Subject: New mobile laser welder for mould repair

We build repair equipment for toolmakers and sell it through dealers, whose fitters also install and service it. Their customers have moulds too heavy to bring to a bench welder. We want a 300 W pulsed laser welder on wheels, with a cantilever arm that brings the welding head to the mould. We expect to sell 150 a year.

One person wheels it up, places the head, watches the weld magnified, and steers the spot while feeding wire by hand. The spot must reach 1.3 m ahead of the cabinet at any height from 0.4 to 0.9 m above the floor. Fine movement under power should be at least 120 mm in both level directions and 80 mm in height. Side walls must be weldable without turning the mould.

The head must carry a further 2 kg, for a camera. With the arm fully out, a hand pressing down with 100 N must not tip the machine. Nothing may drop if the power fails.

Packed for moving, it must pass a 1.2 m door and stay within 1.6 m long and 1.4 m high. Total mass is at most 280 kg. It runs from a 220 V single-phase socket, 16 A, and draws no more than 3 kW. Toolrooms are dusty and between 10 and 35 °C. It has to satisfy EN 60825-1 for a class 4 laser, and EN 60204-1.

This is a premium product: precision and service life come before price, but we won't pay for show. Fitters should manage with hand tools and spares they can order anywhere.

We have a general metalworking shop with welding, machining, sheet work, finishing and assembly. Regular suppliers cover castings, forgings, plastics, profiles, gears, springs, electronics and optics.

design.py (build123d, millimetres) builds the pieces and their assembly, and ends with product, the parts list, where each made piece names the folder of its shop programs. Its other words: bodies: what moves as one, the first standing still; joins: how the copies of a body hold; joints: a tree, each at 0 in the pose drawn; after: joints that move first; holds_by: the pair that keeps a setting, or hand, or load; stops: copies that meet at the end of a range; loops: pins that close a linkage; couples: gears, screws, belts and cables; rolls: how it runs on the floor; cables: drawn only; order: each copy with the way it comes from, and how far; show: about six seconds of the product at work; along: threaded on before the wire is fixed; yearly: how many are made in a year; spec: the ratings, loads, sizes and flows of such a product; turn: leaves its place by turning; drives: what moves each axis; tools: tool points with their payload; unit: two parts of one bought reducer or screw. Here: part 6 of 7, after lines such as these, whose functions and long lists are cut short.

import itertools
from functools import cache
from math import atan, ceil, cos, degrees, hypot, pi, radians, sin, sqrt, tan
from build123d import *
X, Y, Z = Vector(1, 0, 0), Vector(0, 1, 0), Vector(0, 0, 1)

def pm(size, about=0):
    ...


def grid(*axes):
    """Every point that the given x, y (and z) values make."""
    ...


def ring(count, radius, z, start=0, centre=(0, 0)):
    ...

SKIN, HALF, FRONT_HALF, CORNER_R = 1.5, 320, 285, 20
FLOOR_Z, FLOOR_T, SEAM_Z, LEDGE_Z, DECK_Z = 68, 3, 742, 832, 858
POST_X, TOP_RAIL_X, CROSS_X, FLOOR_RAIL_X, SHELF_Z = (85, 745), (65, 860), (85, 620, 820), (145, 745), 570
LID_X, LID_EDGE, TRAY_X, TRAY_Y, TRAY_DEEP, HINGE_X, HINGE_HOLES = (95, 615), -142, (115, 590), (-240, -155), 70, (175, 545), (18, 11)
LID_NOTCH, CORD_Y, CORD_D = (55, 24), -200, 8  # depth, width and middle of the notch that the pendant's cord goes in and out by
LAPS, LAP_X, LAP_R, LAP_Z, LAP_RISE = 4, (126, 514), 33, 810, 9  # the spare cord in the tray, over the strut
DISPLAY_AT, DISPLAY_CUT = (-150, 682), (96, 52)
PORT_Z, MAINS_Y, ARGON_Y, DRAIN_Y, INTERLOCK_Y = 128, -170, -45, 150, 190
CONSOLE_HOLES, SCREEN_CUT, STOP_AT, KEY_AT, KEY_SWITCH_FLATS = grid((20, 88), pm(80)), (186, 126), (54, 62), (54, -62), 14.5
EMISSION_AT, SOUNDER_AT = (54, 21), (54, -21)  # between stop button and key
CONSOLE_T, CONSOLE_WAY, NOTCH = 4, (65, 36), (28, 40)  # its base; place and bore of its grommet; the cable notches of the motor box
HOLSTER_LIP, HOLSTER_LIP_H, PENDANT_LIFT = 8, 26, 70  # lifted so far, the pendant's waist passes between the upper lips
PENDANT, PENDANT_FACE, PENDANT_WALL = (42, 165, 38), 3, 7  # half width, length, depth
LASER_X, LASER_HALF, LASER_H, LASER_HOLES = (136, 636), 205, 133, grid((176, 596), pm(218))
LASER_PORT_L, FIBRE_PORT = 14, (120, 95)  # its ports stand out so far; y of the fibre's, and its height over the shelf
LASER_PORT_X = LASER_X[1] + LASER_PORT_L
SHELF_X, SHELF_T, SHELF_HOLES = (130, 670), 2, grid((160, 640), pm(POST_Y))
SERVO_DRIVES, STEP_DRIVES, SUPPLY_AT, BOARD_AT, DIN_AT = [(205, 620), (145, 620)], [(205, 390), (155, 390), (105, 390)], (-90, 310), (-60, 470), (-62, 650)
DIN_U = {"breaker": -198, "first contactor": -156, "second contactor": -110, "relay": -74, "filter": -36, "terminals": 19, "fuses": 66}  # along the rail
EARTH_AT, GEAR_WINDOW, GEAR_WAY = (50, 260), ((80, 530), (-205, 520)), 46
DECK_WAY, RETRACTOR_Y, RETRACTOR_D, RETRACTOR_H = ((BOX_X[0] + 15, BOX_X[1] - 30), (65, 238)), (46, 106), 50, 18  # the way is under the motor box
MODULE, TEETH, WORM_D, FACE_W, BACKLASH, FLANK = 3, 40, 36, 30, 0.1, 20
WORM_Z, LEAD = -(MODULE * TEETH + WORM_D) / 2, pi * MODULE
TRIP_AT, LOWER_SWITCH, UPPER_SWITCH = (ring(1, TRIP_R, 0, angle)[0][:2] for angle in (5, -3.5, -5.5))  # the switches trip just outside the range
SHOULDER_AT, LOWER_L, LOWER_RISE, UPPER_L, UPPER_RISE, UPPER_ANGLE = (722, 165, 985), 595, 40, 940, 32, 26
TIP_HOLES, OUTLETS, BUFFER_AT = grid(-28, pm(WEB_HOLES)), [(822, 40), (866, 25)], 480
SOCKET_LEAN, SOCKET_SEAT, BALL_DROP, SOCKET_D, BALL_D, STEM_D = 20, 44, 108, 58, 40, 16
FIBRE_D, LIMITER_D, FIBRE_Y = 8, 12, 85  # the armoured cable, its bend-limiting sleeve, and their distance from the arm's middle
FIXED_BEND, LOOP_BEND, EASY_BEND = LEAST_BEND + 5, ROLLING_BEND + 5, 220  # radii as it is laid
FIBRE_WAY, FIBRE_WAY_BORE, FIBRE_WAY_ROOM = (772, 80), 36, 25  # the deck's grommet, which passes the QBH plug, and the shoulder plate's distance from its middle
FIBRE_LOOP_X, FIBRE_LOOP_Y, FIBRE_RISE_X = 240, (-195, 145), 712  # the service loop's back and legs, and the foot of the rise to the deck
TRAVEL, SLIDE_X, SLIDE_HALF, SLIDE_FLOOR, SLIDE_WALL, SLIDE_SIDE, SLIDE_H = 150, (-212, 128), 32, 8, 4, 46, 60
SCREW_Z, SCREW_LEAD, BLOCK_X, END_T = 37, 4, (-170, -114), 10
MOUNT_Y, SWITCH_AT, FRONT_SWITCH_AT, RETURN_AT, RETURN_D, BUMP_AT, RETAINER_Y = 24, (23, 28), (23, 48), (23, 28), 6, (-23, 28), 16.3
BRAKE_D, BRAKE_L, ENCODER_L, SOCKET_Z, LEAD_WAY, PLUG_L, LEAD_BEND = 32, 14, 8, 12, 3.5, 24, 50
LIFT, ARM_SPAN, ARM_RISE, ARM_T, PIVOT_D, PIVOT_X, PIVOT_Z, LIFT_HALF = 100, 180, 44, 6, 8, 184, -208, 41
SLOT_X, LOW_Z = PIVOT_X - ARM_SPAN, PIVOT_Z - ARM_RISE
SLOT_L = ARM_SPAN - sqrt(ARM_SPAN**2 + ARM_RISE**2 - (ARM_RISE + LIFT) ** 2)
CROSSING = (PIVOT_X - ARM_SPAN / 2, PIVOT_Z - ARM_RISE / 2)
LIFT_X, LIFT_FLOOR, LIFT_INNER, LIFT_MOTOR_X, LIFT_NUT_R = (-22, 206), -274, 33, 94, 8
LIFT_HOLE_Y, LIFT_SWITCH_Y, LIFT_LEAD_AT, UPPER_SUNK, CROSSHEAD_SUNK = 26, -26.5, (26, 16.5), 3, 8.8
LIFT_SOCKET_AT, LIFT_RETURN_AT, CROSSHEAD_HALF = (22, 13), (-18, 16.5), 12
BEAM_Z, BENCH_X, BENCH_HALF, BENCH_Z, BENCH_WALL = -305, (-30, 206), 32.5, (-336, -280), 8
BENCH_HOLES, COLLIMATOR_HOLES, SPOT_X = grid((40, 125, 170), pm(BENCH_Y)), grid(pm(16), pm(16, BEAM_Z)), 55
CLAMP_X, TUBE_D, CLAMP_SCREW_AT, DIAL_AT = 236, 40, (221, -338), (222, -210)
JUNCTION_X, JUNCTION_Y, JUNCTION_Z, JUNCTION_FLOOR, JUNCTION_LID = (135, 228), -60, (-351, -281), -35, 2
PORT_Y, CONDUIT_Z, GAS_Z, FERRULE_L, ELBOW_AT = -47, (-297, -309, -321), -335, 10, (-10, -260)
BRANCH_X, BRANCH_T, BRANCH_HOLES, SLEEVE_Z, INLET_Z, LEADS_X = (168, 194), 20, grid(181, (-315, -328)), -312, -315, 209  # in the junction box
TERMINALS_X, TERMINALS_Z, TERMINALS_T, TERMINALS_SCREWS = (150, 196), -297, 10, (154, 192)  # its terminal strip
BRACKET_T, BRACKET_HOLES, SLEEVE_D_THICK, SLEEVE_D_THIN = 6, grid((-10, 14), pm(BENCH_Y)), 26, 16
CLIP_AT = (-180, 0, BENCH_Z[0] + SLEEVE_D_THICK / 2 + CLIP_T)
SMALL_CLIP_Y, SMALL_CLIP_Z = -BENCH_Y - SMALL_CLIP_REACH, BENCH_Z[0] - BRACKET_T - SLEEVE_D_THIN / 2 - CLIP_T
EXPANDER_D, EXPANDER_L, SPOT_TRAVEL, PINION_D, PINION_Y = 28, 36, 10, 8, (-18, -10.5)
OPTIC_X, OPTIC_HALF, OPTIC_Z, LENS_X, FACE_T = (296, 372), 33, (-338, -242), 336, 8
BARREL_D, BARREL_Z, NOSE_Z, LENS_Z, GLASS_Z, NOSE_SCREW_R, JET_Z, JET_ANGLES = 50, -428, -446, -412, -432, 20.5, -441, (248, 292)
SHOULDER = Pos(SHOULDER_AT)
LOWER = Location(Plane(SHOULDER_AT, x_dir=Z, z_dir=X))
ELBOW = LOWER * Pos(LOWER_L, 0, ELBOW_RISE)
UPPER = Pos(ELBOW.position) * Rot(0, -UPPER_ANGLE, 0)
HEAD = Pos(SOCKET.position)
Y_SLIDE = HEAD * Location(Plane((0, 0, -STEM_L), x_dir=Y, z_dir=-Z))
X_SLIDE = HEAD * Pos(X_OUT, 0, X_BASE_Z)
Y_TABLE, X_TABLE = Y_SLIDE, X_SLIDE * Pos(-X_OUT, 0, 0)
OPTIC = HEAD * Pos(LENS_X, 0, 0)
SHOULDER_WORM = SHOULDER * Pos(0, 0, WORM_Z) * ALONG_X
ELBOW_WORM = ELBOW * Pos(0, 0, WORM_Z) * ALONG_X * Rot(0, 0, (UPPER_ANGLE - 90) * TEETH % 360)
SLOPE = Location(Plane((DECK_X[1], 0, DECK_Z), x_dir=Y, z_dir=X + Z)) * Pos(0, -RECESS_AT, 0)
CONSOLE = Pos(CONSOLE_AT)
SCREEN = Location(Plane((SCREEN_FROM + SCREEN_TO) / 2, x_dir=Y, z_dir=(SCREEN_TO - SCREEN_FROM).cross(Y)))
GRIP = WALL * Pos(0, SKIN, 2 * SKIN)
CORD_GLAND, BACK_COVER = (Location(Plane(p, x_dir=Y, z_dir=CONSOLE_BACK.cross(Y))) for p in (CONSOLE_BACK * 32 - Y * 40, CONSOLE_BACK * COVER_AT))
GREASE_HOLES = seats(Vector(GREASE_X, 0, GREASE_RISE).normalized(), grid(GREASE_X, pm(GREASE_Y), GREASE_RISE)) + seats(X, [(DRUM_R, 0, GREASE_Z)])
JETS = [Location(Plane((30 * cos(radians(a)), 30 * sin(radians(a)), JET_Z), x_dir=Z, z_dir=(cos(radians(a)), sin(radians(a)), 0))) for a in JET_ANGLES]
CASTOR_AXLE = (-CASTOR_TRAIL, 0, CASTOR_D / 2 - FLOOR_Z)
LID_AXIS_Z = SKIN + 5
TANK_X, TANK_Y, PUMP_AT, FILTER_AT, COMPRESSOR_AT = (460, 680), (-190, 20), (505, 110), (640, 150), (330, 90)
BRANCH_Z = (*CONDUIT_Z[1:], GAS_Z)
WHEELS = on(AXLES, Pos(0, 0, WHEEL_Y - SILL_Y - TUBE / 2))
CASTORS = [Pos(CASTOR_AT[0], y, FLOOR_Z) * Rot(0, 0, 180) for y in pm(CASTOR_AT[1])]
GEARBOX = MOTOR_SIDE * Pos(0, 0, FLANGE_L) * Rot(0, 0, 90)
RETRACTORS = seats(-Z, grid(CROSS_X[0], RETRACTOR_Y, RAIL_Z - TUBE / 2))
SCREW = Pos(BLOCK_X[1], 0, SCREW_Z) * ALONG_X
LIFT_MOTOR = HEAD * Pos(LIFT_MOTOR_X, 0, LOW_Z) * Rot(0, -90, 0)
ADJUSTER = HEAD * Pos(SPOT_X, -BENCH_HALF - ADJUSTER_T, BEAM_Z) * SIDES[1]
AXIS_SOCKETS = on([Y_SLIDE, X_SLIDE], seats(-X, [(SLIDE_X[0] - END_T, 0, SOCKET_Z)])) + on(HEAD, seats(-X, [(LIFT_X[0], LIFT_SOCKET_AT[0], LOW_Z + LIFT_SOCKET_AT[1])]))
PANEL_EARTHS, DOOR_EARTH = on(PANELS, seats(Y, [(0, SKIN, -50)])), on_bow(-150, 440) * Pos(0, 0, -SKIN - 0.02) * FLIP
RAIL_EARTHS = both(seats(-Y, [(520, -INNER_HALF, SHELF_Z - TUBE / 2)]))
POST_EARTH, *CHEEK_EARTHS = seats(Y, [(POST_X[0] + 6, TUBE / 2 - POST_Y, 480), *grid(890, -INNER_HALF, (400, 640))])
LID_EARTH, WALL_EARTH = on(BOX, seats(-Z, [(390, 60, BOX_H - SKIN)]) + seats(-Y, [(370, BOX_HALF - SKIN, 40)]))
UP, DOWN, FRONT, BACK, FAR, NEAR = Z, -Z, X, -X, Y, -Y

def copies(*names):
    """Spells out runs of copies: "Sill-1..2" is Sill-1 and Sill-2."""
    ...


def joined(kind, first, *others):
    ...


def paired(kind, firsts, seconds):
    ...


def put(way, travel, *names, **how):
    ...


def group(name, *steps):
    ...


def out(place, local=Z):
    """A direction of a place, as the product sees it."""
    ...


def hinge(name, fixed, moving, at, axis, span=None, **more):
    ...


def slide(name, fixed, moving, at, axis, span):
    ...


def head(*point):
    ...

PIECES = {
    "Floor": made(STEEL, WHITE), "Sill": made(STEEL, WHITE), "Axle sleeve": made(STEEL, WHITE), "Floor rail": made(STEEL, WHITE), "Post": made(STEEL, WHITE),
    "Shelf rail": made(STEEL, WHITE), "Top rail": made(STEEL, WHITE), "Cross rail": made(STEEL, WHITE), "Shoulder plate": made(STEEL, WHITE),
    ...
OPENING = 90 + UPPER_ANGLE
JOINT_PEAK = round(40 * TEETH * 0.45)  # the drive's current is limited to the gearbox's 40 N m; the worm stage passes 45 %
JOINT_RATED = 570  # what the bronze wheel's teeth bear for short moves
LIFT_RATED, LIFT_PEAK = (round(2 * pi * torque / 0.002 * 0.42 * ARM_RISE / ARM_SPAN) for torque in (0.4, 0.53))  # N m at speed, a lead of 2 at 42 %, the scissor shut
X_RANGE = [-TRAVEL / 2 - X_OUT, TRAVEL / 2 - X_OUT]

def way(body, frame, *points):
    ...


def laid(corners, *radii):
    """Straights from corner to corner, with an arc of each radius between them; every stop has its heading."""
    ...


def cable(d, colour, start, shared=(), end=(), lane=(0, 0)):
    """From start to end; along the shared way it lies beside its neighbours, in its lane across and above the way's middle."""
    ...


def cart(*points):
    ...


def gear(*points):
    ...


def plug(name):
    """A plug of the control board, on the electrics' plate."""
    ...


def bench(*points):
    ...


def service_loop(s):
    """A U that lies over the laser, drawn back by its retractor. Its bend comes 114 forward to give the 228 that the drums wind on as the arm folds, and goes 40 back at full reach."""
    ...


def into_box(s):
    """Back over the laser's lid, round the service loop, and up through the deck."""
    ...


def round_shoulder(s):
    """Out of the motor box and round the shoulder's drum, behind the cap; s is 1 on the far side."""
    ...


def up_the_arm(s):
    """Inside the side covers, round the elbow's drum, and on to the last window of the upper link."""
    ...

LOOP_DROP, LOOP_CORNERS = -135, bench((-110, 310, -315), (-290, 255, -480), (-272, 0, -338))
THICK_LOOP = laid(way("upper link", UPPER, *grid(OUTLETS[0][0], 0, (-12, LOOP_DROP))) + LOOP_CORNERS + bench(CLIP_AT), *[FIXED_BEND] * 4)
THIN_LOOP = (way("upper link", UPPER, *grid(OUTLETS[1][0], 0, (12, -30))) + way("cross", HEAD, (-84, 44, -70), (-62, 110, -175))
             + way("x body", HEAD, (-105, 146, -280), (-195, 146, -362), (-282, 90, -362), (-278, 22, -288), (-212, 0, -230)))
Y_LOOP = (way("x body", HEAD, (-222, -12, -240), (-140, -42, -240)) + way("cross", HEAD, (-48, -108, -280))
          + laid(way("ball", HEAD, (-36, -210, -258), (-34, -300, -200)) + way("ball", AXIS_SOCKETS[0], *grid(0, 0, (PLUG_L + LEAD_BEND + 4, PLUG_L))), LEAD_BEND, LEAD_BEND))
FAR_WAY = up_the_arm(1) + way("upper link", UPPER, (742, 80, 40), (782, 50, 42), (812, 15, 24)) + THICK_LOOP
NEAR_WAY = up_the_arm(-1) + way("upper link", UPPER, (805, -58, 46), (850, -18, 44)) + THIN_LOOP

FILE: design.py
# The fibre winds on nothing. It spans shoulder and elbow freely and slides along the lower link; what the joints take or give goes to a free loop on the laser's lid.
# Its sleeve locks at ROLLING_BEND from that loop over the shoulder, and at LEAST_BEND elsewhere; the elbow brings it to that only as the arm shuts for transport.
FIBRE_OUT, FIBRE_LID_Z = (FIBRE_PORT[0], SHELF_Z + SHELF_T + FIBRE_PORT[1]), SHELF_Z + SHELF_T + LASER_H + LIMITER_D / 2
FIBRE_RUN = (laid(cart((LASER_PORT_X, *FIBRE_OUT), (LASER_PORT_X + FIXED_BEND, *FIBRE_OUT), (LASER_PORT_X + FIXED_BEND, FIBRE_LOOP_Y[0], FIBRE_LID_Z), *grid(FIBRE_LOOP_X, FIBRE_LOOP_Y, FIBRE_LID_Z),
                       (FIBRE_RISE_X, FIBRE_WAY[1], FIBRE_LID_Z), (*FIBRE_WAY, DECK_Z)), FIXED_BEND, FIXED_BEND, LOOP_BEND, LOOP_BEND, EASY_BEND)
             + laid(way("lower link", LOWER, *grid((110, 190), FIBRE_Y, 70), (400, FIBRE_Y, -1), (490, FIBRE_Y, 13)), EASY_BEND, EASY_BEND)
             + laid(way("upper link", UPPER, (100, -FIBRE_Y, 64), (490, -FIBRE_Y, 46), (655, 0, 46), *grid(OUTLETS[0][0] + 4, 0, (54, LOOP_DROP)))
                    + LOOP_CORNERS + bench(*grid((-128, -112), 0, BEAM_Z)), EASY_BEND, EASY_BEND, *[FIXED_BEND] * 6))
ALONG_BENCH = [(-140, -16, -325), (-95, -41, -331), (-52, SMALL_CLIP_Y, -348), *grid((-18, 2, 22), SMALL_CLIP_Y, SMALL_CLIP_Z), (64, PORT_Y, -343), (100, PORT_Y, -320)]
RUBBER, BLUE, CONDUIT, EARTH = "black rubber", "#2456d6 plastic", "#c8cacd paint", "#7cae2a plastic"
GREY = "#85878a plastic"
BEHIND_GEAR = gear((80, 530, 25), (80, 530, -25)) + cart((728, 60, 640))
TO_PENDANT = gear(plug("pendant"), (-160, 476, 45), (-185, 505, 35), (-205, 520, -25)) + cart((738, -202, 700), (732, -155, 790)) + way("cart", CONSOLE, (CONSOLE_WAY[0], 0, 10))
# The pendant has 4 m of cord, to go to the microscope at full reach. While it is in its holster the spare cord lies in the tray, in and out through the lid's notch.
CORD_OUT, CORD_IN = cart(*grid(TRAY_X[1] - 13, pm(CORD_D / 2 + 1, CORD_Y), DECK_Z))
LAP_CORNERS = list(zip((LAP_X[0], *LAP_X, LAP_X[1]), (sum(TRAY_Y) / 2 + s * LAP_R for s in (1, -1, -1, 1))))
SPARE_CORD = laid(cart(*[(*LAP_CORNERS[(k - 1) % 4], LAP_Z + k * LAP_RISE / 4) for k in range(4 * LAPS)]), *[LAP_R] * (4 * LAPS - 2))


def servo_cables(drive, body, frame, shared, near):
    """Power with brake, and encoder."""
    u, v = drive
    leave = lambda k: gear((u, v + 40 - 80 * k, 135), (u - 4 + 8 * k, v + 90, 152 - 4 * k), (u - 4 + 8 * k, 770, 60)) + cart((740, u, 772))
    return [cable(d, colour, leave(k), shared, way(body, frame * GEARBOX, *near(z), (x, 0, z)), (8 * k - 4, 8))
            for k, (d, colour, x, z) in enumerate(((7, "#d4571c plastic", -40, 170), (5, "#2f8f4a plastic", -38, 232)))]


def stepper_cable(k, shared, end):
    u, v = STEP_DRIVES[k]
    start = gear((u, v + 25, 76), (u - 10, 470, 85), (87 - 7 * k, 522, 30), (87 - 7 * k, 522, -25)) + cart((728, 67 - 7 * k, 640))
    return cable(6.5, RUBBER, start, shared, end, ((-3.3, -2), (3.3, -2), (0, 3.8))[k])


def slide_leads(body, frame):
    """From both limit switches and the motor to the back of the slide's socket."""
    (y, z), groove, socket = SWITCH_AT, SLIDE_FLOOR - LEAD_WAY / 2, SLIDE_X[0] - END_T + 7
    rear = way(body, frame, (-137, y, z), (-168, y + 1, z), (-184, 24.5, 16), (-198, 13, 11), (socket, 3, SOCKET_Z))
    high, low = FRONT_SWITCH_AT[1], RETURN_AT[1]
    turn = [(SLIDE_X[1] + END_T + 1 + dx, y, (high + low) / 2 - dz) for dx, dz, _ in ring(8, (high - low) / 2, 0, -90)[1:5]]
    front = way(body, frame, (137, y, high), *turn, (127, y, low), (119, 24, 23), (118, 21, 14), (122, 12, 10.5), (120, 3, 9), (112, 0, 6.8), *grid((102, 90, -170, -194), 0, groove), (socket, 0, SOCKET_Z - 3))
    return [cable(2.5, RUBBER, rear), cable(2.5, RUBBER, front), cable(4.5, RUBBER, way(body, frame, (-188, -2, 16), (-200, -2, 13), (socket, -2, SOCKET_Z)))]


def joint_lead(s, shared, body, frame, switch):
    side, (x, z) = s * round(out(frame, Y).Y), switch
    return cable(3, RUBBER, gear(plug("limits"), (-5, 435, 52), (55, 510, 52)) + BEHIND_GEAR, shared, way(body, frame, (56, 97 * side, 30), (x, 96 * side, z + 5), (x, 84 * side, z)), (0, -9 if s > 0 else -7))


def wire(d, colour, start, end, lift=25):
    """A short link between terminals (u, v, height) on the electrics' plate."""
    top = max(start[2], end[2]) + lift
    between = lambda k: (start[0] + (end[0] - start[0]) * k, start[1] + (end[1] - start[1]) * k, top)
    return cable(d, colour, gear(start, between(0.15), between(0.85), end))


def terminal(x):
    """Out of the strip in the head's junction box."""
    return bench((x, JUNCTION_FLOOR - TERMINALS_T, TERMINALS_Z), (x + 8, -51, TERMINALS_Z))


def din(name, side, across=0):
    """A terminal of a unit on the rail: side is 1 at its top and -1 at its bottom."""
    reach, high = {"breaker": (32, 58), "relay": (42, 94), "filter": (36, 52), "terminals": (25, 32), "fuses": (25, 42)}.get(name, (32, 68))
    return DIN_U[name] + across, DIN_AT[1] + side * reach, high


def earth_lead(first, second, *between):
    """From tab to tab, long enough to set the cover aside."""
    return cable(3, EARTH, way("cart", first, (0, 0, 8), (0, 0, 16)) + cart(*between) + way("cart", second, (0, 0, 16), (0, 0, 8)))


def fused(k, end):
    """A 24 V branch from its fuse terminal."""
    return wire(4, RUBBER, din("fuses", -1, 6 * k - 15), end, 30 if end[2] > 90 else 80)


# Rails:
#   220 V, 16 A: mains cord 3 x 2.5, isolator, C16 breaker, filter, terminals. Chiller (3.2 A) and 24 V supply (1.8 A) hang on the terminals;
#     laser (6.4 A) and both servo drives (2.6 A each, 8.4 A peak to the motor) are behind two contactors in series.
#     Earth goes to the stud on the plate and to the welded shell; door, panels and the motor box's lid have a lead each.
#   24 V, 14.6 A from the power supply, through fuse terminals: safety relay, and the board, which feeds argon valve, lamp, touchscreen, sounder and emission lamps.
#   24 V behind the third poles of both contactors: three stepper drivers (3 A each) and all four spring brakes (0.3 A each).
#   12 V and 5 V, 0.5 A each, from the board: shutter and spot stepper; joystick, dial and logic.
# Shoulder and elbow: motor and brake by an orange 4 x 0.75 + 2 x 0.5 cable from their servo drive, encoder by a green one. They run only while a button is held.
#   The board reads their absolute positions over RS-485, and has an alarm line from each of the five drives.
# Y, X and Z steppers: one cable each (4 x 0.34 and four pairs of 0.14: brake, encoder, limit loop) to a plug on the axis. At the driver the limit pair leaves it for the board.
# Laser: one cable from the board with 0-10 V set-point, gate, enable, pilot beam, and its ready, fault and emission lines. The gate's 24 V comes through a relay
#   that only a held firing button closes, which also sounds the emission warning and takes the enable from the arm. A pulse needs the shutter's dark signal too.
# Emission lamps: the safety relay's report lights both while the laser has mains. Each lamp's current holds a relay on the board, and the laser's enable passes both relays.
# Head: one cable of 14 x 0.14 for lamp, dial, shutter and the spot stepper's four phases. Joint limit switches, pendant, touchscreen and argon valve go to the board too.
# Stop button, key and room interlock: two channels to the safety relay. It drops both contactors, and opens the servo drives' safe-torque-off inputs and the
#   laser's interlock, in which the chiller's flow switch lies too. It closes again only when the key is turned to reset, with both mirror contacts shut; it reports to the board.
CABLES = [
    # Sleeves of the two loops, and what runs through the arm
    cable(SLEEVE_D_THICK, RUBBER, (), THICK_LOOP + bench((CLIP_AT[0] + 20, *CLIP_AT[1:]))), cable(SLEEVE_D_THIN, RUBBER, (), THIN_LOOP),
    cable(SLEEVE_D_THIN, RUBBER, (), bench(CLIP_AT, *ALONG_BENCH, *grid((JUNCTION_X[0] - 6, JUNCTION_X[0] + 12), PORT_Y, SLEEVE_Z))),
    cable(LIMITER_D, RUBBER, FIBRE_RUN[:-3]), cable(FIBRE_D, RUBBER, FIBRE_RUN),  # the bend-limiting sleeve, as far as the head's clip, and the fibre in it
    *[cable(6, BLUE, start, FAR_WAY, bench((-150, 1.5 * y, -304), (-122, 2 * y, -278), (-98, 1.5 * y, -265), (-82, y, -285)), lane) for start, y, lane in (
        (cart((640, 150, 389), (660, 165, 440), (720, 130, 540), (735, 20, 680)), -6, (4.5, -3)), (cart((570, -130, 451), (610, -80, 500), (720, -60, 545), (735, -45, 680)), 6, (-4, 4.5)))],  # head's water
    cable(6, RUBBER, cart((36, ARGON_Y, PORT_Z), (90, ARGON_Y, 121), (670, -10, 121), (712, -5, 160), (722, -10, 260), (738, -20, 670)), FAR_WAY,
          bench(*((x, y, z - 3) for x, y, z in ALONG_BENCH), *grid((JUNCTION_X[0] - 6, BRANCH_X[0]), PORT_Y, INLET_Z)), (2.5, 3.5)),  # argon
    *[cable(6, RUBBER, bench((BRANCH_X[1], PORT_Y, z), (x, PORT_Y, z))) for x, z in zip((JUNCTION_X[1] + 1, JUNCTION_X[1] + 1, JUNCTION_X[1] - 15), BRANCH_Z)],
    cable(6.5, RUBBER, gear(plug("head"), (-80, 530, 50), (20, 540, 50)) + BEHIND_GEAR, FAR_WAY,
          bench(*((x, y, z + 3.5) for x, y, z in ALONG_BENCH), (JUNCTION_X[0] - 6, PORT_Y - 1, SLEEVE_Z + 4), (147, PORT_Y - 2, SLEEVE_Z + 4), (160, -50, -301), (168, -48.5, TERMINALS_Z)), (8, 1.5)),  # lamp, dial, spot stepper and shutter
    stepper_cable(0, NEAR_WAY[:-1], Y_LOOP),
    stepper_cable(1, NEAR_WAY, way("x body", AXIS_SOCKETS[1], (0, 0, PLUG_L + 8), (0, 0, PLUG_L))),
    stepper_cable(2, NEAR_WAY[:-1], bench((-222, 12, -246), (-150, 20, -238)) + way("bench", AXIS_SOCKETS[2], (0, 0, PLUG_L + 30), (0, 0, PLUG_L))),
    cable(4.5, RUBBER, bench((LIFT_X[0] + 7, LIFT_SOCKET_AT[0], LOW_Z + LIFT_SOCKET_AT[1] + 1), *grid((10, 40, 100), LIFT_LEAD_AT[0], LOW_Z + LIFT_LEAD_AT[1]), (140, 23, LOW_Z + 10))),
    cable(2.5, RUBBER, bench((-32, LIFT_SWITCH_Y, LOW_Z), (-41, -25, LOW_Z + 2.5), (-44, -22, LOW_Z + 8), (-41, -19, LOW_Z + 14), *grid((-32, -12), LIFT_RETURN_AT[0], LOW_Z + LIFT_RETURN_AT[1]),
                             (-1, -12, LOW_Z + 17), (3, 2, LOW_Z + 17), (-2, 15, LOW_Z + 16.5), (LIFT_X[0] + 7, LIFT_SOCKET_AT[0] - 3, LOW_Z + LIFT_SOCKET_AT[1] + 2))),
    cable(2.5, RUBBER, bench(*grid((103.5, 160), LIFT_SWITCH_Y, LOW_Z), (176, -10, LOW_Z + 3), (174, 18, LOW_Z + 6), (158, 26, LOW_Z + 9), (142, 25, LOW_Z + 10))),
    *servo_cables(SERVO_DRIVES[0], "cart", SHOULDER, cart((700, 100, 760), (600, 90, 770)), lambda z: [(-70, 110, z - 25), (-72, 35, z - 5), (-55, 3, z)]),
    *servo_cables(SERVO_DRIVES[1], "lower link", ELBOW, cart((728, 40, 755)) + into_box(1) + round_shoulder(1), lambda z: [(-90, 0, z + 50), (-76, 0, z + 14), (-56, 0, z)]),
    *[joint_lead(s, into_box(s) + round_shoulder(s)[:-1], "lower link", LOWER, LOWER_SWITCH) for s in pm(1)],
    *[joint_lead(s, up_the_arm(s)[:-4], "upper link", UPPER, UPPER_SWITCH) for s in pm(1)],
    *slide_leads("ball", Y_SLIDE), *slide_leads("x body", X_SLIDE),
    *[cable(1.5, CONDUIT, way("cart", at, (RETRACTOR_D / 2 * out(at, X).X, 0, RETRACTOR_H / 2)) + cart(Vector(service_loop(s)[2]) + Vector(-9, 0, 9))) for at, s in zip(RETRACTORS, pm(1))],
    # On the head: metal conduits, with the shutter's lead in the first and argon tube in the other two; each is long enough for the optics' quarter turn both ways
    cable(3, RUBBER, terminal(176) + bench((206, -49, TERMINALS_Z), (JUNCTION_X[1], PORT_Y, CONDUIT_Z[0]))),
    cable(9, CONDUIT, bench(*grid((JUNCTION_X[1] + 1, 243), PORT_Y, CONDUIT_Z[0]), (260, -57, -297), (269, -74, -294))
          + way("optics", HEAD, (282, -84, -283), (293, -81, -268), (298, -66, -257), (296, -47, -255), *grid(OPTIC_X[0] - 7, (-29, ELBOW_AT[0] - 7), ELBOW_AT[1]))),
    cable(3, RUBBER, way("optics", HEAD, *grid((OPTIC_X[0] - 7, LENS_X - 14), *ELBOW_AT))),
    *[cable(9, CONDUIT, bench(*grid((JUNCTION_X[1] + 1, JUNCTION_X[1] + FERRULE_L + 4), PORT_Y, z)) + way("optics", HEAD, (x - 60, -66, z + 1), (x - 8, -86, z - 16), (x + 5, -62, -372))
            + way("optics", OPTIC * jet, (40, 0, 7), (20, 0, 7))) for z, x, jet in zip(CONDUIT_Z[1:], (356, 334), JETS[::-1])],
    cable(3.5, RUBBER, bench((158, JUNCTION_FLOOR - TERMINALS_T, TERMINALS_Z), (153, -46, -303), (144, -44, -306.5), (130, -44, -306.5), (112, -46, -298), (86, -44, -301), (SPOT_X + 19, -41, BEAM_Z))),
    cable(3.5, RUBBER, terminal(182) + bench((202, -49, -295), *grid(LEADS_X - 1.8, PORT_Y, (-286, -281, -272)), (216, -42, -252), (228, -28, -238), (230, -14, -232))),  # dial
    cable(3.5, RUBBER, terminal(186) + bench((205, -50, -295), *grid(LEADS_X + 1.8, PORT_Y, (-286, -281, -274)), (220, -42, -264), (231, -24, -262), (231, 14, -262), (226, 36, -265), (221, 40, -275))),  # lamp
    # Console and pendant
    cable(CORD_D, RUBBER, TO_PENDANT + way("cart", CONSOLE * CORD_GLAND, (0, 0, -22), (0, 0, 30)) + cart((604, -190, 886)) + [CORD_IN, *SPARE_CORD, CORD_OUT]
          + cart((622, -215, 912), (655, -272, 925), (745, -300, 890), (838, -312, 830), (868, -312, 745))
          + way("cart", GRIP, (0, PENDANT[1] + 40, 19), (0, PENDANT[1] - 12, 19))),
    cable(5, RUBBER, gear(plug("screen"), (-145, 526, 45)), TO_PENDANT[2:], way("cart", CONSOLE * SCREEN, (0, 0, -28)), (7, 0)),
    *[cable(5, RUBBER, gear(din("relay", -1), (-140, 560, 95), (-205 + k, 528, 20), (-205 + k, 528, -25)), TO_PENDANT[4:], way("cart", CONSOLE, (*at, 90), (*at, 122)), (k, 7)) for k, at in ((4, STOP_AT), (-4, KEY_AT))],
    *[cable(4, RUBBER, gear(plug("screen"), (-145, 526, 45)), TO_PENDANT[2:], way("cart", CONSOLE, (*at, 90), (*at, end)), lane)
      for at, end, lane in ((EMISSION_AT, 140, (-7, 0)), (SOUNDER_AT, 126, (4, -7)))],
    # Mains
    cable(12, RUBBER, cart((-25, MAINS_Y, PORT_Z), (40, MAINS_Y, PORT_Z), (110, MAINS_Y, 121), (740, MAINS_Y, 121), (825, -215, 220), (830, -245, 560), (812, -245, 700), (803, -245, 764))),
    cable(9, RUBBER, cart((803, -228, 764)) + gear((-215, 735, 50), (-200, 710, 72), din("breaker", 1))),
    wire(7, RUBBER, din("breaker", -1), din("filter", -1), 75), wire(7, RUBBER, din("filter", 1), din("terminals", 1, -12), 35),
    wire(7, RUBBER, din("terminals", -1, -12), din("first contactor", -1), 65), wire(7, RUBBER, din("first contactor", 1), din("second contactor", 1)),
    *[wire(6, RUBBER, din("second contactor", -1, -6), (u, v + 55, 135)) for u, v in SERVO_DRIVES], wire(6, RUBBER, din("terminals", -1, 8), (-30, 310, 40), 40),
    cable(9, RUBBER, gear(din("second contactor", -1, -12), (-126, 625, 125), (-128, 720, 115), (-128, 765, 0)) + cart((715, -130, 720), (700, -140, 660), (LASER_PORT_X, -150, 642))),
    cable(9, RUBBER, gear(din("terminals", -1), (45, 570, 55), (70, 540, 20), (70, 540, -25)) + cart((705, 70, 470), (520, 70, 440), (380, 85, 400), (365, 88, 380))),
    cable(4, EARTH, gear((35, 625, 32), (45, 560, 50), (48, 320, 25), (EARTH_AT[0], EARTH_AT[1] + 30, 5), (EARTH_AT[0], EARTH_AT[1] + 18.5, 2.8))),
    cable(4, EARTH, gear((30, 675, 32), (10, 715, 70), (-200, 715, 110)) + way("cart", CHEEK_EARTHS[1], (0, 0, 25), (0, 0, 8))),
    *[earth_lead(panel, rail, (400, 301 * s, 560), (460, 302 * s, 490)) for s, panel, rail in zip(pm(1), PANEL_EARTHS, RAIL_EARTHS)],
    earth_lead(PANEL_EARTHS[2], POST_EARTH, (40, -25, 566), (35, -120, 562), (30, -212, 562), (32, -232, 520), (45, -232, 420), (75, -222, 430)), earth_lead(DOOR_EARTH, CHEEK_EARTHS[0], (930, -170, 330), (900, -215, 320)),
    earth_lead(LID_EARTH, WALL_EARTH, (420, 235, 915), (400, 240, 885)),
    # 24 V and signals
    wire(5, RUBBER, (-40, 310, 40), din("fuses", 1, -12), 45), fused(0, din("relay", -1, -5)), fused(1, plug("24 V")),
    wire(4, RUBBER, (-50, 310, 40), din("first contactor", -1, 14), 45), wire(4, RUBBER, din("first contactor", 1, 14), din("second contactor", 1, 14), 35),
    wire(4, RUBBER, din("second contactor", -1, 14), din("fuses", 1, 6), 55),
    *[fused(2, (u, v - 20, 135)) for u, v in SERVO_DRIVES], *[fused(5 - k, (u, v - 25, 76)) for k, (u, v) in enumerate(STEP_DRIVES)],
    *[wire(4, RUBBER, din("relay", 1), (DIN_U[name], DIN_AT[1] + 15, 86)) for name in ("first contactor", "second contactor")],  # coils and mirror contacts
    *[wire(4, GREY, din("relay", 1, 5), (u, v + 20, 135)) for u, v in SERVO_DRIVES], wire(3, GREY, din("relay", -1, 8), plug("safety")),  # safe torque off; status
    cable(4, GREY, gear(din("relay", -1, 3), (-130, 550, 85), (-192, 526, 20), (-192, 526, -25)) + cart((718, -160, 600), (696, -108, 645), (LASER_PORT_X, -102, 650))),  # laser's interlock
    cable(4, RUBBER, cart((682, 150, 345), (716, 100, 420), (716, -50, 560), (692, -98, 634), (LASER_PORT_X, -100, 642))),  # flow switch
    *[wire(4, GREY, plug(name), (u, v + 10, 76)) for name, (u, v) in zip("YXZ", STEP_DRIVES)],
    *[wire(3, RUBBER, (u, v + 25, 76), plug("limits")) for u, v in STEP_DRIVES],  # limit loops of Y, X and Z
    *[wire(5, GREY, plug(name), (u, v - 55, 135)) for name, (u, v) in zip(("shoulder", "elbow"), SERVO_DRIVES)],
    cable(7, GREY, gear(plug("laser"), (-105, 432, 55), (-180, 505, 55), (-198, 510, -25)) + cart((715, -150, 590), (695, -115, 635), (LASER_PORT_X, -110, 642))),
    *[cable(4, RUBBER, gear(start, (start[0], start[1] - 40, start[2] + 35), (start[0], 240, 70), (start[0], 190, 10)) + cart((735, y, 121), (680, y, 121), (160, y, 121), (100, y, 122), end))
      for start, y, end in ((plug("valve"), -70, (20, ARGON_Y - 14, PORT_Z)), (din("relay", -1, -8), 170, (14, INTERLOCK_Y, PORT_Z)))],
    cable(6, RUBBER, cart((50, *DISPLAY_AT), (100, -150, 660), (121, -145, 580), (134, -140, 520), (260, -60, 505), (330, 40, 420), (330, 70, 390))),
    # Water
    cable(12, BLUE, cart((600, TANK_Y[1], 170), (612, 60, 175), (606, 100, 196), (590, 110, 196))), cable(12, BLUE, cart((573, 110, 256), (575, 115, 330), (590, 135, 356), (600, 148, 356))),
    cable(12, BLUE, cart((680, 150, 356), (715, 120, 420), (712, 60, 590), (690, 50, 630), (LASER_PORT_X, 50, 632))),
    cable(12, BLUE, cart((LASER_PORT_X, 10, 632), (695, 8, 625), (705, -20, 540), (610, -110, 495), (580, -130, 451))),
    cable(8, BLUE, cart((460, -100, 150), (400, -150, 150), (300, -222, 145), (140, -222, 145), (95, -150, 145), (85, 90, 140), (50, DRAIN_Y, PORT_Z), (14, DRAIN_Y, PORT_Z))),
]

product = {
    "name": "Mobile cantilever-arm laser welder for mould repair, 300 W",
    "yearly": 150,
    "pieces": {name: entry if "bought" in entry else {"folder": name.lower().replace(" ", "_"), **entry} for name, entry in PIECES.items()},
    "bodies": {
        "cart": ["Floor-1"],
        "near castor": copies("Castor fork-1"),
        "near castor wheel": copies("Castor wheel-1"),
        "far castor": copies("Castor fork-2"),
        "far castor wheel": copies("Castor wheel-2"),
        "far wheel": copies("Wheel centre-1", "Tyre-1"),
        "near wheel": copies("Wheel centre-2", "Tyre-2"),
        "lower link": copies("Output shaft-1", "Wheel key-1", "Worm wheel-1", "Main cone-1..2", "Hub key-1..2", "Lower plate-1..2", "Hub-1..2", "Hub screw-1..16", "Joint switch-1..2",
            "Joint switch nut-1..2", "Cable tie-1..4", "Web-1", "Web screw-1..4", "Worm housing-2", "Main cup-3..4", "Cover shim-3..4", "Bearing cover-3..4",
            "Cover screw-17..32", "Main seal-3..4", "Trip pin-3..4", "Worm cup-3..4", "Worm shim-2", "End cover-2", "End cover screw-5..8", "Motor flange-2",
            "Worm seal-2", "Gearbox-2", "Servo motor-2", "Servo brake-2", "Servo encoder-2", "Gearbox screw-5..8", "Grease plug-4..6", "Elbow pin-1..4", "Elbow screw-1..6",
            "Near lower cover-1", "Far lower cover-1", "Near nose-1", "Far nose-1", "Dome screw-1..4", "Lower front strip-1", "Elbow buffer-1", "Buffer nut-2",
            "Lower rear strip-1", "Strip screw-1..28", "Cable drum-1", "Cable spool-1", "Cable guard-1..2", "Cap-1..2", "Cap screw-1..8"),
        "shoulder worm": copies("Worm-1", "Worm cone-1..2", "Worm key-1", "Input sleeve-1", "Gearbox shaft-1"),
        "lid": copies("Lid-1", "Lid nut-1..4", "Hinge flap-1..2", "Hinge screw-5..8"),
        "upper link": copies("Output shaft-2", "Wheel key-2", "Worm wheel-2", "Main cone-3..4", "Hub key-3..4", "Upper plate-1..2", "Hub-3..4", "Hub screw-17..32", "Joint switch-3..4",
            "Joint switch nut-3..4", "Cable tie-5..8", "Web-2..4", "Web screw-5..16", "Tip block-1", "Tip screw-1..4", "Ball socket-1", "Clamp piston-1", "Disc spring-1",
            "Clamp shoe-1", "Clamp wedge-1", "Knob bearing-1", "Clamp knob-1", "Knob washer-1", "Knob screw-1", "Clamp roof-1", "Socket screw-1..4", "Near upper cover-1",
            "Far upper cover-1", "Tip cheek-1..2", "Dome screw-5..12", "Upper top strip-1", "Upper belly strip-1", "Outlet nut-1..4", "Outlet plate-1",
            "Outlet screw-1..4", "Large gland-1", "Large gland nut-1", "Small gland-1", "Small gland nut-1",
            "Strip screw-29..80", "Arm rest-1", "Arm rest screw-1..2", "Rest plate-1", "Rest plate screw-1..4", "Rest screw-2",
            "Cable drum-2", "Cable spool-2", "Cable guard-3..4", "Cap-3..4", "Cap screw-9..16"),
        "elbow worm": copies("Worm-2", "Worm cone-3..4", "Worm key-2", "Input sleeve-2", "Gearbox shaft-2"),
        "ball": copies("Ball stud-1", "Slide base-1", "Rail-1..2", "Rail screw-1..18", "Motor block-1", "Fixed bearing outer ring-1..2", "Retainer screw-1..2", "Slide motor-1",
            "Slide brake-1", "Slide encoder-1", "Slide motor screw-1..4", "Slide switch-1", "Slide switch-3", "Slide switch nut-1", "Slide switch nut-3", "Rear stop-1", "Block screw-1..4",
            "Floating bearing outer ring-1", "Bearing end-1", "Front stop-1", "Motor end-1", "Axis socket-1", "Axis plug-1", "End screw-1..4", "Slide cover-1", "Slide cover screw-1..4",
            "Wall screw-1..5", "Lead bush-1", "Stem flange-1", "Stem flange screw-1..4", "Stem pin-1"),
        "cross": copies("Carriage-1..8", "Slide table-1..2", "Carriage screw-1..32", "Ball nut-1..2", "Ball nut screw-1..8", "Cross plate-1", "Table screw-1..8"),
        "y screw": copies("Fixed bearing inner ring-1..2", "Ball screw-1", "Screw lock nut-1", "Coupling-1", "Slide motor shaft-1", "Floating bearing inner ring-1"),
        "x body": copies("Slide base-2", "Rail-3..4", "Rail screw-19..36", "Motor block-2", "Fixed bearing outer ring-3..4", "Retainer screw-3..4", "Slide motor-2", "Slide brake-2", "Slide encoder-2",
            "Slide motor screw-5..8", "Slide switch-2", "Slide switch-4", "Slide switch nut-2", "Slide switch nut-4", "Rear stop-2", "Block screw-5..8",
            "Floating bearing outer ring-2", "Bearing end-2", "Front stop-2", "Motor end-2", "Axis socket-2", "Axis plug-2", "End screw-5..8", "Slide cover-2", "Slide cover screw-5..8",
            "Wall screw-6..10", "Lead bush-2", "Lift saddle-1", "Saddle screw-1..8", "Upper pivot-1..2", "Pivot washer-1..2"),
        "x screw": copies("Fixed bearing inner ring-3..4", "Ball screw-2", "Screw lock nut-2", "Coupling-2", "Slide motor shaft-2", "Floating bearing inner ring-2"),
        "bench": copies("Beam housing-1", "Turn clamp-1", "Clamp mount screw-1..3", "Turn stop-1..2", "Quick dial-1", "Turn clamp screw-1", "Collimator-1", "Fibre plug-1",
            "Collimator screw-1..4", "Adjuster plate-1", "Adjuster screw-1..2", "Spot adjuster-1", "Sleeve clip-1..2",
            "Argon branch-1", "Branch screw-1..2", "Head terminals-1", "Terminal screw-1..2", "Junction box-1", "Cable bush-1",
            "Junction lid-1", "Junction lid screw-1..4", "Conduit ferrule-1..3", "Harness bracket-1", "Bracket screw-1..4", "Harness clip-1", "Harness clip screw-1",
            "Junction bush-1", "Junction screw-1..3", "Gas hose-1", "Hose sleeve-1", "Gas nozzle-1", "Gooseneck-1", "Lamp head-1", "Lift motor plate-1", "Lift bush-1", "Axis socket-3", "Axis plug-3",
            "Lift motor-1", "Lift encoder-1", "Lift switch-1..2", "Lift switch nut-1..2", "Lift motor screw-1..4", "Lift bearing outer ring-1", "Lift end-1",
            "Lift thrust washer-1", "Lead bush-3", "Lift base-1", "Lift plate screw-1..4", "Bench screw-1..6", "Lower pivot-1..2"),
        "optics": copies("Optical body-1", "Turning tube-1", "Tube screw-1..4", "Turn pin-1", "Mirror holder-1", "Dichroic mirror-1", "Mirror plate-1", "Mirror knob-1..3",
            "Mirror lock nut-1..3", "Mirror spring-1", "Spacer screw-1..2", "Conduit elbow-1",
            "Mirror screw-1", "Mirror plate screw-1..4", "View shutter-1", "Microscope-1", "Eyepiece-1..2", "Dioptre ring-1..2", "Microscope screw-1..2", "Lens barrel-1",
            "Focus lens-1", "Lens spacer-1", "Glass seal-1", "Cover glass-1", "Lens nose-1", "Nose screw-1..3", "Jet elbow-1..2", "Glare shield-1", "Shield screw-1..2",
            "Tube circlip-1"),
        "z screw": copies("Lift screw-1", "Lift bearing inner ring-1", "Lift thrust race-1", "Lift thrust nut-1"),
        "expander": copies("Expander cell-1"),
        "spot pinion": copies("Spot pinion-1"),

        "crosshead": copies("Crosshead-1", "Lift nut-1", "Lift nut screw-1..4", "Crosshead pivot-1..2", "Slot roller-3..4"),
        "inner arms": copies("Inner arm-1..2", "Slot pin-1..2", "Slot roller-1..2", "Middle pivot-1..2", "Pivot bush-1..2", "Pivot spring-1..2"),
        "outer arms": copies("Arm spacer-1..4", "Outer arm-1..2", "Pivot bush-3..8", "Pivot spring-3..8"),
    },
    # Tubes and plates are MIG welded; the sheet is stitch welded to them. The worm wheels are shrunk on, and keyed too.
    "joins": [
        *joined("press", "Floor-1", "Castor nut-1..8"), *joined("weld", "Floor-1", "Sill-1..2"), ["Axle sleeve-1", "Sill-2", "weld"], ["Axle sleeve-2", "Sill-1", "weld"],
        *joined("weld", "Sill-1", "Floor rail-1..2"), *joined("weld", "Sill-2", "Floor rail-1..2"), *joined("weld", "Floor-1", "Post-1..4"),
        *joined("weld", "Sill-1", "Post-1", "Post-3"), *joined("weld", "Sill-2", "Post-2", "Post-4"), *joined("weld", "Shelf rail-1", "Post-1", "Post-3"),
        *joined("weld", "Shelf rail-2", "Post-2", "Post-4"), *joined("weld", "Top rail-1", "Post-1", "Post-3"), *joined("weld", "Top rail-2", "Post-2", "Post-4"),
        *joined("weld", "Top rail-1", "Cross rail-1..3"), *joined("weld", "Top rail-2", "Cross rail-1..3"), ["Shoulder plate-1", "Top rail-2", "weld"],
        *joined("weld", "Shoulder plate-1", "Cross rail-2..3"), *joined("weld", "Floor-1", "Eye pad-1..2"), *paired("weld", "Arch wall-1..2", "Sill-1..2"),
        *joined("weld", "Floor-1", "Wheel arch-1..2"), *paired("weld", "Wheel arch-1..2", "Arch wall-1..2"), ["Near cheek-1", "Floor-1", "weld"],
        *joined("weld", "Near cheek-1", "Post-1", "Post-3"), ["Near cheek-1", "Top rail-1", "weld"], ["Near cheek-1", "Wheel arch-1", "weld"],
        ["Far cheek-1", "Floor-1", "weld"], *joined("weld", "Far cheek-1", "Post-2", "Post-4"), ["Far cheek-1", "Top rail-2", "weld"],
        ["Far cheek-1", "Wheel arch-2", "weld"], ["Eye pad-3", "Post-4", "weld"], ["Eye pad-4", "Post-3", "weld"], ["Eye pad-3", "Far cheek-1", "weld"],
        ["Eye pad-4", "Near cheek-1", "weld"], *joined("weld", "Floor-1", "Side post-1..2"), ["Side post-1", "Near cheek-1", "weld"],
        ["Side post-2", "Far cheek-1", "weld"], ["Rear wall-1", "Floor-1", "weld"], ["Rear sill-1", "Rear wall-1", "weld"], ["Lintel-1", "Rear wall-1", "weld"],
        *joined("weld", "Band-1", "Side post-1..2"), ["Band-1", "Rear wall-1", "weld"], *joined("weld", "Band-1", "Lintel-2..3"), ["Band ledge-1", "Near cheek-1", "weld"],
        ["Band ledge-1", "Far cheek-1", "weld"], ["Band ledge-1", "Band-1", "weld"], ["Brow-1", "Near cheek-1", "weld"], ["Brow-1", "Far cheek-1", "weld"],
        ["Cable tray-1", "Deck-1", "weld"], ["Recess-1", "Deck-1", "weld"], *joined("weld", "Deck-1", "Box wall-1..2"), *joined("weld", "Deck-1", "Cross rail-1..3"),
        ["Deck-1", "Near cheek-1", "weld"], ["Deck-1", "Far cheek-1", "weld"], ["Deck-1", "Brow-1", "weld"], *paired("weld", "Earth tab-1..2", "Shelf rail-1..2"),
        ["Earth tab-3", "Post-1", "weld"], *joined("weld", "Near cheek-1", "Earth tab-4..5"), ["Earth tab-6", "Box wall-1", "weld"],
        *joined("stake", "Sill-1", "Frame nut-1", "Frame nut-3"), *joined("stake", "Sill-2", "Frame nut-2", "Frame nut-4"),
        *joined("stake", "Shelf rail-1", "Frame nut-5", "Frame nut-7"), *joined("stake", "Shelf rail-2", "Frame nut-6", "Frame nut-8"),
        *joined("stake", "Post-3", "Post nut-1..2"), *joined("stake", "Post-4", "Post nut-3..4"), *joined("press", "Near cheek-1", "Holster nut-1..4"),
        *joined("press", "Deck-1", "Hinge nut-1..4"), *joined("press", "Box wall-2", "Box nut-1", "Box nut-3", "Box nut-5"),
        *joined("press", "Box wall-1", "Box nut-2", "Box nut-4", "Box nut-6"), *joined("press", "Riser-1", "Foot pin-1..2"),
        *paired("press", "Worm wheel-1..2", "Output shaft-1..2"), *joined("press", "Output shaft-1", "Main cone-1..2"),
        *joined("press", "Output shaft-2", "Main cone-3..4"), *paired("press", "Bearing cover-1..4", "Main cup-1..4"),
        *paired("press", "Main seal-1..4", "Bearing cover-1..4"), *paired("press", "Trip pin-1..4", "Bearing cover-1..4"), *joined("press", "Worm-1", "Worm cone-1..2"),
        *joined("press", "Worm-2", "Worm cone-3..4"), *joined("press", "Worm housing-1", "Worm cup-1..2"), *joined("press", "Worm housing-2", "Worm cup-3..4"),
        *paired("press", "Worm seal-1..2", "Motor flange-1..2"), ["Earth tab-7", "Box lid-1", "weld"], *joined("clamp", "Box lid-1", "Edge guard-1..2"),
        ["Transport strut-1", "Cable tray-1", "rests"], *joined("press", "Lid-1", "Lid nut-1..4"), ["Pendant case-1", "Holster-1", "rests"],
        ["Isolator knob-1", "Isolator-1", "press"], ["Chiller display-1", "Rear wall-1", "snap"], *joined("press", "Shelf-1", "Shelf nut-1..4"),
        *joined("press", "Gear plate-1", "Gear plate nut-1..15"), *joined("press", "Gear plate-1", "Pillar-1..6"), ["Breaker-1", "DIN rail-1", "snap"],
        *joined("snap", "DIN rail-1", "Contactor-1..2"), ["Safety relay-1", "DIN rail-1", "snap"], ["Mains filter-1", "DIN rail-1", "snap"],
        ["Terminal block-1", "DIN rail-1", "snap"], ["Fuse terminals-1", "DIN rail-1", "snap"], ["Deck guard-1", "Deck-1", "clamp"],
        *joined("press", "Lower plate-1", "Elbow pin-1..2"), *joined("press", "Lower plate-2", "Elbow pin-3..4"),
        *joined("stake", "Cross rail-1", "Post nut-5..6"), *joined("press", "Upper belly strip-1", "Outlet nut-1..4"),
        *joined("press", "Motor block-1", "Fixed bearing outer ring-1..2"), *joined("press", "Motor block-2", "Fixed bearing outer ring-3..4"),
        *joined("press", "Ball screw-1", "Fixed bearing inner ring-1..2"), *joined("press", "Ball screw-2", "Fixed bearing inner ring-3..4"),
        *paired("clamp", "Coupling-1..2", "Ball screw-1..2"), *paired("clamp", "Slide motor shaft-1..2", "Coupling-1..2"),
        *paired("press", "Rear stop-1..2", "Motor block-1..2"), *paired("press", "Front stop-1..2", "Bearing end-1..2"),
        *paired("press", "Floating bearing inner ring-1..2", "Ball screw-1..2"),
        ["Stem pin-1", "Ball stud-1", "press"], ["Stem pin-1", "Stem flange-1", "press"], *joined("press", "Turn clamp-1", "Turn stop-1..2"),
        ["Turn pin-1", "Turning tube-1", "press"], ["Dichroic mirror-1", "Mirror holder-1", "glue"], ["Tube circlip-1", "Turning tube-1", "snap"],
        ["Cable bush-1", "Junction box-1", "press"], ["Junction bush-1", "Junction box-1", "press"], ["Lift bush-1", "Lift motor plate-1", "press"],
        *paired("press", "Lead bush-1..2", "Bearing end-1..2"), ["Lead bush-3", "Lift end-1", "press"],
        ["Lift bearing inner ring-1", "Lift screw-1", "press"], ["Lift end-1", "Lift bearing outer ring-1", "press"],
        ["Pivot bush-1", "Inner arm-2", "press"], ["Pivot bush-2", "Inner arm-1", "press"], *joined("press", "Outer arm-2", "Pivot bush-3..5"),
        *joined("press", "Outer arm-1", "Pivot bush-6..8"),
        ["Slot pin-1", "Inner arm-2", "press"], ["Slot pin-2", "Inner arm-1", "press"], ["Console shell-1", "Console base-1", "weld"],
        *joined("weld", "Console base-1", "Console side-1..2"), *joined("weld", "Console shell-1", "Console side-1..2"), ["Touchscreen-1", "Console shell-1", "snap"],
        *joined("press", "Console shell-1", "Console nut-1..4"), ["Flush pull-1", "Console cover-1", "snap"],
        ["Earth tab-8", "Door-1", "weld"], ["Door-1", "Floor-1", "rests"], *paired("weld", "Earth tab-9..10", "Side panel-1..2"),
        *joined("snap", "Side panel-1", "Latch-1..2"), *joined("snap", "Side panel-2", "Latch-3..4"), *joined("snap", "Lintel-2", "Latch bolt-1..2"),
        *joined("snap", "Lintel-3", "Latch bolt-3..4"), *joined("snap", "Lintel-1", "Latch bolt-5..6"), ["Earth tab-11", "Rear panel-1", "weld"],
        *joined("snap", "Rear panel-1", "Latch-5..6"),
    ],
    "joints": [
        hinge("shoulder", "cart", "lower link", SHOULDER_AT, Y, [-87, 45]),
        hinge("shoulder worm", "cart", "shoulder worm", SHOULDER_WORM.position, X),
        # The elbow shuts fully only with the lower link laid back and the head parked. The controller reads both absolute encoders and keeps the ball above the deck;
        # where the hand-set head points is for the operator to watch, who holds the button that moves the arm
        hinge("elbow", "lower link", "upper link", ELBOW.position, Y, [OPENING - 140, OPENING - 5], after={"shoulder": -87, "head.tilt": -24, "head.turn": -90}),
        hinge("elbow worm", "lower link", "elbow worm", ELBOW_WORM.position, Z),
        {"name": "head", "type": "ball", "on": "upper link", "moves": "ball", "at": HEAD.position, "axis": Z, "holds_by": ["Ball socket-1", "Ball stud-1"],
         "after": {"z lift": LIFT, "head.tilt": -UPPER_ANGLE - SOCKET_LEAN}, "range": {"tilt": [-75, 15], "lean": [-25, 25], "turn": [-180, 180]}},
        slide("y slide", "ball", "cross", Y_SLIDE.position, Y, [-TRAVEL / 2, TRAVEL / 2]),
        hinge("y screw", "ball", "y screw", (Y_SLIDE * SCREW).position, Y),
        slide("x slide", "cross", "x body", X_TABLE.position, X, X_RANGE),
        hinge("x screw", "x body", "x screw", (X_SLIDE * SCREW).position, X),
        slide("z lift", "x body", "bench", head(PIVOT_X, 0, LOW_Z), -Z, [0, LIFT]),
        hinge("outer arms", "x body", "outer arms", head(PIVOT_X, 0, PIVOT_Z), Y, [-40, 0]),
        hinge("inner arms", "bench", "inner arms", head(PIVOT_X, 0, LOW_Z), Y, [0, 40]),
        slide("crosshead", "bench", "crosshead", head(SLOT_X, 0, LOW_Z), X, [0, SLOT_L]),
        hinge("z screw", "bench", "z screw", LIFT_MOTOR.position, X),
        # The expander's cell sets the spot's size; it finds its zero at a stop.
        slide("spot", "bench", "expander", head(SPOT_X, 0, BEAM_Z), X, [-SPOT_TRAVEL, SPOT_TRAVEL]),
        hinge("spot pinion", "bench", "spot pinion", ADJUSTER.position, Y),
        # The thumb screw draws the slit clamp on to the tube.
        hinge("optical turn", "bench", "optics", head(CLAMP_X, 0, BEAM_Z), X, [-90, 90], holds_by=["Turn clamp-1", "Turning tube-1"]),
        hinge("lid", "cart", "lid", (HINGE_X[0], LID_EDGE, DECK_Z + LID_AXIS_Z), -X, [0, 175], holds_by="hand"),
        *[hinge(f"{side} wheel", "cart", f"{side} wheel", at.position, Y) for side, at in zip(("far", "near"), WHEELS)],
        *[hinge(f"{side} castor", "cart", f"{side} castor", at.position, Z) for side, at in zip(("near", "far"), CASTORS)],
        *[hinge(f"{side} castor wheel", f"{side} castor", f"{side} castor wheel", (at * Pos(CASTOR_AXLE)).position, Y) for side, at in zip(("near", "far"), CASTORS)],
    ],
    "stops": [
        {"joint": "y slide", "at": -TRAVEL / 2, "between": ["Slide table-1", "Rear stop-1"]},
        {"joint": "y slide", "at": TRAVEL / 2, "between": ["Slide table-1", "Front stop-1"]},
        {"joint": "x slide", "at": X_RANGE[1], "between": ["Slide table-2", "Rear stop-2"]},
        {"joint": "x slide", "at": X_RANGE[0], "between": ["Slide table-2", "Front stop-2"]},
        {"joint": "optical turn", "at": 90, "between": ["Turn pin-1", "Turn stop-1"]},
        {"joint": "optical turn", "at": -90, "between": ["Turn pin-1", "Turn stop-2"]},
        *[{"joint": "spot", "at": end, "between": ["Expander cell-1", "Collimator-1"]} for end in pm(SPOT_TRAVEL)],
    ],
    "loops": [
        {"between": ["outer arms", "inner arms"], "at": head(CROSSING[0], 0, CROSSING[1]), "axis": Y},
        {"between": ["outer arms", "crosshead"], "at": head(SLOT_X, 0, LOW_Z), "axis": Y},
    ],
    "couples": [
        {"follows": "shoulder worm", "drive": "shoulder", "ratio": TEETH, "between": ["Worm-1", "Worm wheel-1"]},
        {"follows": "elbow worm", "drive": "elbow", "ratio": -TEETH, "between": ["Worm-2", "Worm wheel-2"]},
        {"follows": "y screw", "drive": "y slide", "ratio": -360 / SCREW_LEAD, "between": ["Ball screw-1", "Ball nut-1"], "unit": True},
        {"follows": "x screw", "drive": "x slide", "ratio": 360 / SCREW_LEAD, "between": ["Ball screw-2", "Ball nut-2"], "unit": True},
        {"follows": "z screw", "drive": "crosshead", "ratio": -180, "between": ["Lift screw-1", "Lift nut-1"], "unit": True},
        {"follows": "spot pinion", "drive": "spot", "ratio": -360 / (pi * PINION_D), "between": ["Spot pinion-1", "Expander cell-1"], "unit": True},
    ],
    "drives": [
        {"joint": "shoulder", "by": ["Gearbox-1", "Gearbox shaft-1"], "rated": JOINT_RATED, "peak": JOINT_PEAK, "speed": 6, "brake": True},
        {"joint": "elbow", "by": ["Gearbox-2", "Gearbox shaft-2"], "rated": JOINT_RATED, "peak": JOINT_PEAK, "speed": 6, "brake": True},
        {"joint": "y slide", "by": ["Slide motor-1", "Slide motor shaft-1"], "rated": 300, "peak": 550, "speed": 25, "brake": True},
        {"joint": "x slide", "by": ["Slide motor-2", "Slide motor shaft-2"], "rated": 300, "peak": 550, "speed": 25, "brake": True},
        {"joint": "z lift", "by": ["Lift motor-1", "Lift screw-1"], "rated": LIFT_RATED, "peak": LIFT_PEAK, "speed": 25},
        {"joint": "spot", "by": ["Spot adjuster-1", "Spot pinion-1"], "rated": 5, "peak": 7, "speed": 4},
    ],
    "tools": [{"on": "Lens nose-1", "at": head(LENS_X, 0, NOSE_Z), "payload_kg": 2}],
    "rolls": {"along": X, "wheels": [["far wheel", "Tyre-1"], ["near wheel", "Tyre-2"], ["near castor wheel", "Castor wheel-1"], ["far castor wheel", "Castor wheel-2"]]},
    "cables": CABLES,
    # Every screw in the arm, the head and the wheels goes in with medium threadlocker, but for thumb and adjusting screws.
    "order": [
        put(UP, 20, "Floor-1"), put(UP, 5, "Castor nut-1..8"), put(UP, 80, "Sill-1..2"), put(FAR, 50, "Axle sleeve-1"), put(NEAR, 50, "Axle sleeve-2"),
        put(UP, 60, "Floor rail-1..2"), put(UP, 100, "Post-1..4"), put(UP, 300, "Shelf rail-1..2"), put(UP, 60, "Top rail-1..2"), put(UP, 60, "Cross rail-1..3"),
        put(UP, 50, "Shoulder plate-1"), put(UP, 30, "Eye pad-1..2"), put(NEAR, 50, "Arch wall-1"), put(FAR, 50, "Arch wall-2"), put(NEAR, 60, "Wheel arch-1"),
        put(FAR, 60, "Wheel arch-2"), put(NEAR, 60, "Near cheek-1"), put(FAR, 60, "Far cheek-1"), put(NEAR, 30, "Eye pad-3"), put(FAR, 30, "Eye pad-4"),
        put(NEAR, 60, "Side post-1"), put(FAR, 60, "Side post-2"), put(BACK, 60, "Rear wall-1"), put(FRONT, 20, "Rear sill-1"), put(FRONT, 20, "Lintel-1"),
        put(UP, 130, "Band-1"), put(UP, 130, "Lintel-2..3"), put(UP, 40, "Band ledge-1"), put(FRONT, 50, "Brow-1"),
        group("deck",
            put(UP, 120, "Deck-1"), put(DOWN, 90, "Cable tray-1"), put(out(SLOPE * Pos(0, 0, -SKIN), -Z), 30, "Recess-1"), put(UP, 120, "Box wall-1..2")),
        put(UP, 150, "@deck"), put(NEAR, 12, "Earth tab-1"), put(FAR, 12, "Earth tab-2"), put(FAR, 12, "Earth tab-3"), put(FAR, 12, "Earth tab-4..5"),
        put(NEAR, 12, "Earth tab-6"), put(UP, 16, "Frame nut-1..8"), put(FRONT, 16, "Post nut-1..4"), put(DOWN, 16, "Post nut-5..6"),
        put(DOWN, 250, "Retractor-1..2", path=[DOWN * 250, BACK * 150]), put(DOWN, 250, "Retractor screw-1..2", path=[DOWN * 250, BACK * 150]),
        put(UP, 20, "Deck guard-1"), put(UP, 20, "Console grommet-1"), put(UP, 20, "Fibre grommet-1"), put(FAR, 5, "Holster nut-1..4"),
        put(DOWN, 5, "Hinge nut-1..4"), put(DOWN, 5, "Box nut-1..6"), put(DOWN, 20, "Castor plate-1", "Castor fork-1", "Castor wheel-1"),
        put(DOWN, 20, "Castor plate-2", "Castor fork-2", "Castor wheel-2"), put(DOWN, 12, "Castor screw-1..8"), put(FAR, 90, "Stub axle-1"), put(NEAR, 90, "Stub axle-2"),
        put(NEAR, 26, "Axle nut-1"), put(FAR, 26, "Axle nut-2"), put(FAR, 60, "Wheel centre-1", "Tyre-1"), put(NEAR, 60, "Wheel centre-2", "Tyre-2"),
        put(FAR, 20, "Axle washer-1"), put(NEAR, 20, "Axle washer-2"), put(FAR, 18, "Axle screw-1"), put(NEAR, 18, "Axle screw-2"),
        group("handle",
            put(UP, 40, "Handle bar-1"), put(FAR, 40, "Handle post-1"), put(NEAR, 40, "Handle post-2")),
        put(BACK, 40, "@handle"), put(FRONT, 35, "Handle screw-1..4", path=[FRONT * 35, DOWN * 300, BACK * 80]), put(UP, 30, "Riser-1"), put(UP, 22, "Foot pin-1..2"),
        group("shoulder drive",
            put(UP, 200, "Worm housing-1"),
            group("shoulder shaft",
                put(NEAR, 240, "Output shaft-1"), put(UP, 20, "Wheel key-1"), put(NEAR, 140, "Worm wheel-1")),
            put(FAR, 200, "@shoulder shaft"), put(NEAR, 100, "Main cone-1", "Main cup-2"), put(FAR, 100, "Main cone-2", "Main cup-1"), put(FAR, 100, "Cover shim-1"),
            put(NEAR, 100, "Cover shim-2"), put(FAR, 100, "Bearing cover-1"), put(NEAR, 100, "Bearing cover-2"), put(FAR, 18, "Cover screw-1..8"),
            put(NEAR, 18, "Cover screw-9..16"), put(FAR, 75, "Main seal-1"), put(NEAR, 75, "Main seal-2"), put(FAR, 10, "Trip pin-1"), put(NEAR, 10, "Trip pin-2"),
            put(BACK, 160, "Worm-1", lead=LEAD, at=SHOULDER_WORM.position), put(BACK, 60, "Worm cone-1", "Worm cup-1"), put(FRONT, 60, "Worm cone-2", "Worm cup-2"),
            put(FRONT, 20, "Worm shim-1"), put(FRONT, 30, "End cover-1"), put(FRONT, 18, "End cover screw-1..4"), put(DOWN, 20, "Worm key-1"),
            group("shoulder flange",
                put(BACK, 80, "Motor flange-1"), put(FRONT, 20, "Worm seal-1")),
            put(BACK, 60, "@shoulder flange"), put(BACK, 70, "Input sleeve-1"),
            put(BACK, 50, "Gearbox-1", "Gearbox shaft-1", "Servo motor-1", "Servo brake-1", "Servo encoder-1"), put(BACK, 82, "Gearbox screw-1..4"),
            put(out(SHOULDER * GREASE_HOLES[0]), 10, "Grease plug-1..2"), put(FRONT, 10, "Grease plug-3")),
        put(UP, 150, "@shoulder drive"), put(DOWN, 400, "Foot bolt-1..8", path=[DOWN * 400, FRONT * 400]), put(UP, 60, "Deck rest-1"),
        put(DOWN, 400, "Deck rest screw-1..2", path=[DOWN * 400, FRONT * 200]), put(UP, 40, "Rest screw-1"),
        group("box lid",
            put(UP, 120, "Box lid-1"), put(DOWN, 12, "Earth tab-7"), put(DOWN, 45, "Edge guard-1..2"), put(UP, 40, "Shoulder buffer-1"), put(DOWN, 20, "Buffer nut-1")),
        put(UP, 130, "@box lid"), put(UP, 8, "Box screw-1..6"), put(UP, 90, "Transport strut-1"),
        group("lid",
            put(UP, 40, "Lid-1"), put(DOWN, 5, "Lid nut-1..4")),
        put(UP, 40, "@lid"), put(UP, 30, "Hinge leaf-1..2", "Hinge flap-1..2"), put(UP, 10, "Hinge screw-1..4"), put(UP, 10, "Hinge screw-5..8"),
        put(NEAR, 60, "Holster-1"), put(NEAR, 8, "Holster screw-1..4"),
        group("pendant",
            put(NEAR, 20, "Pendant face-1"), put(NEAR, 40, "Pendant button-1..3"), put(NEAR, 40, "Emission lamp-2"), put(FAR, 30, "Switch nut-5..8"), put(NEAR, 40, "Joystick-1"),
            put(NEAR, 8, "Joystick screw-1..4"), put(FAR, 50, "Pendant case-1"), put(NEAR, 10, "Pendant screw-1..6"), put(UP, 12, "Cord gland-2")),
        put(FAR, 60, "Isolator-1", path=[FAR * 60, DOWN * 250, FRONT * 250]), put(NEAR, 30, "Isolator plate-1"),
        put(NEAR, 14, "Isolator screw-1..4"), put(NEAR, 40, "Isolator knob-1"), put(UP, 80, "@pendant", path=[UP * PENDANT_LIFT, NEAR * 80]),
        put(BACK, 70, "Chiller display-1"), put(BACK, 12, "Mains gland-1"),
        put(FRONT, 12, "Mains gland nut-1", path=[FRONT * 12, UP * 15, FRONT * 30, UP * 150, BACK * 100]),
        put(FRONT, 65, "Argon valve-1", path=[FRONT * 65, UP * 150, BACK * 150]), put(BACK, 18, "Drain cock-1"), put(BACK, 18, "Interlock socket-1"),
        put(BACK, 25, "Port nut-1"), put(FRONT, 25, "Port nut-2..3"),
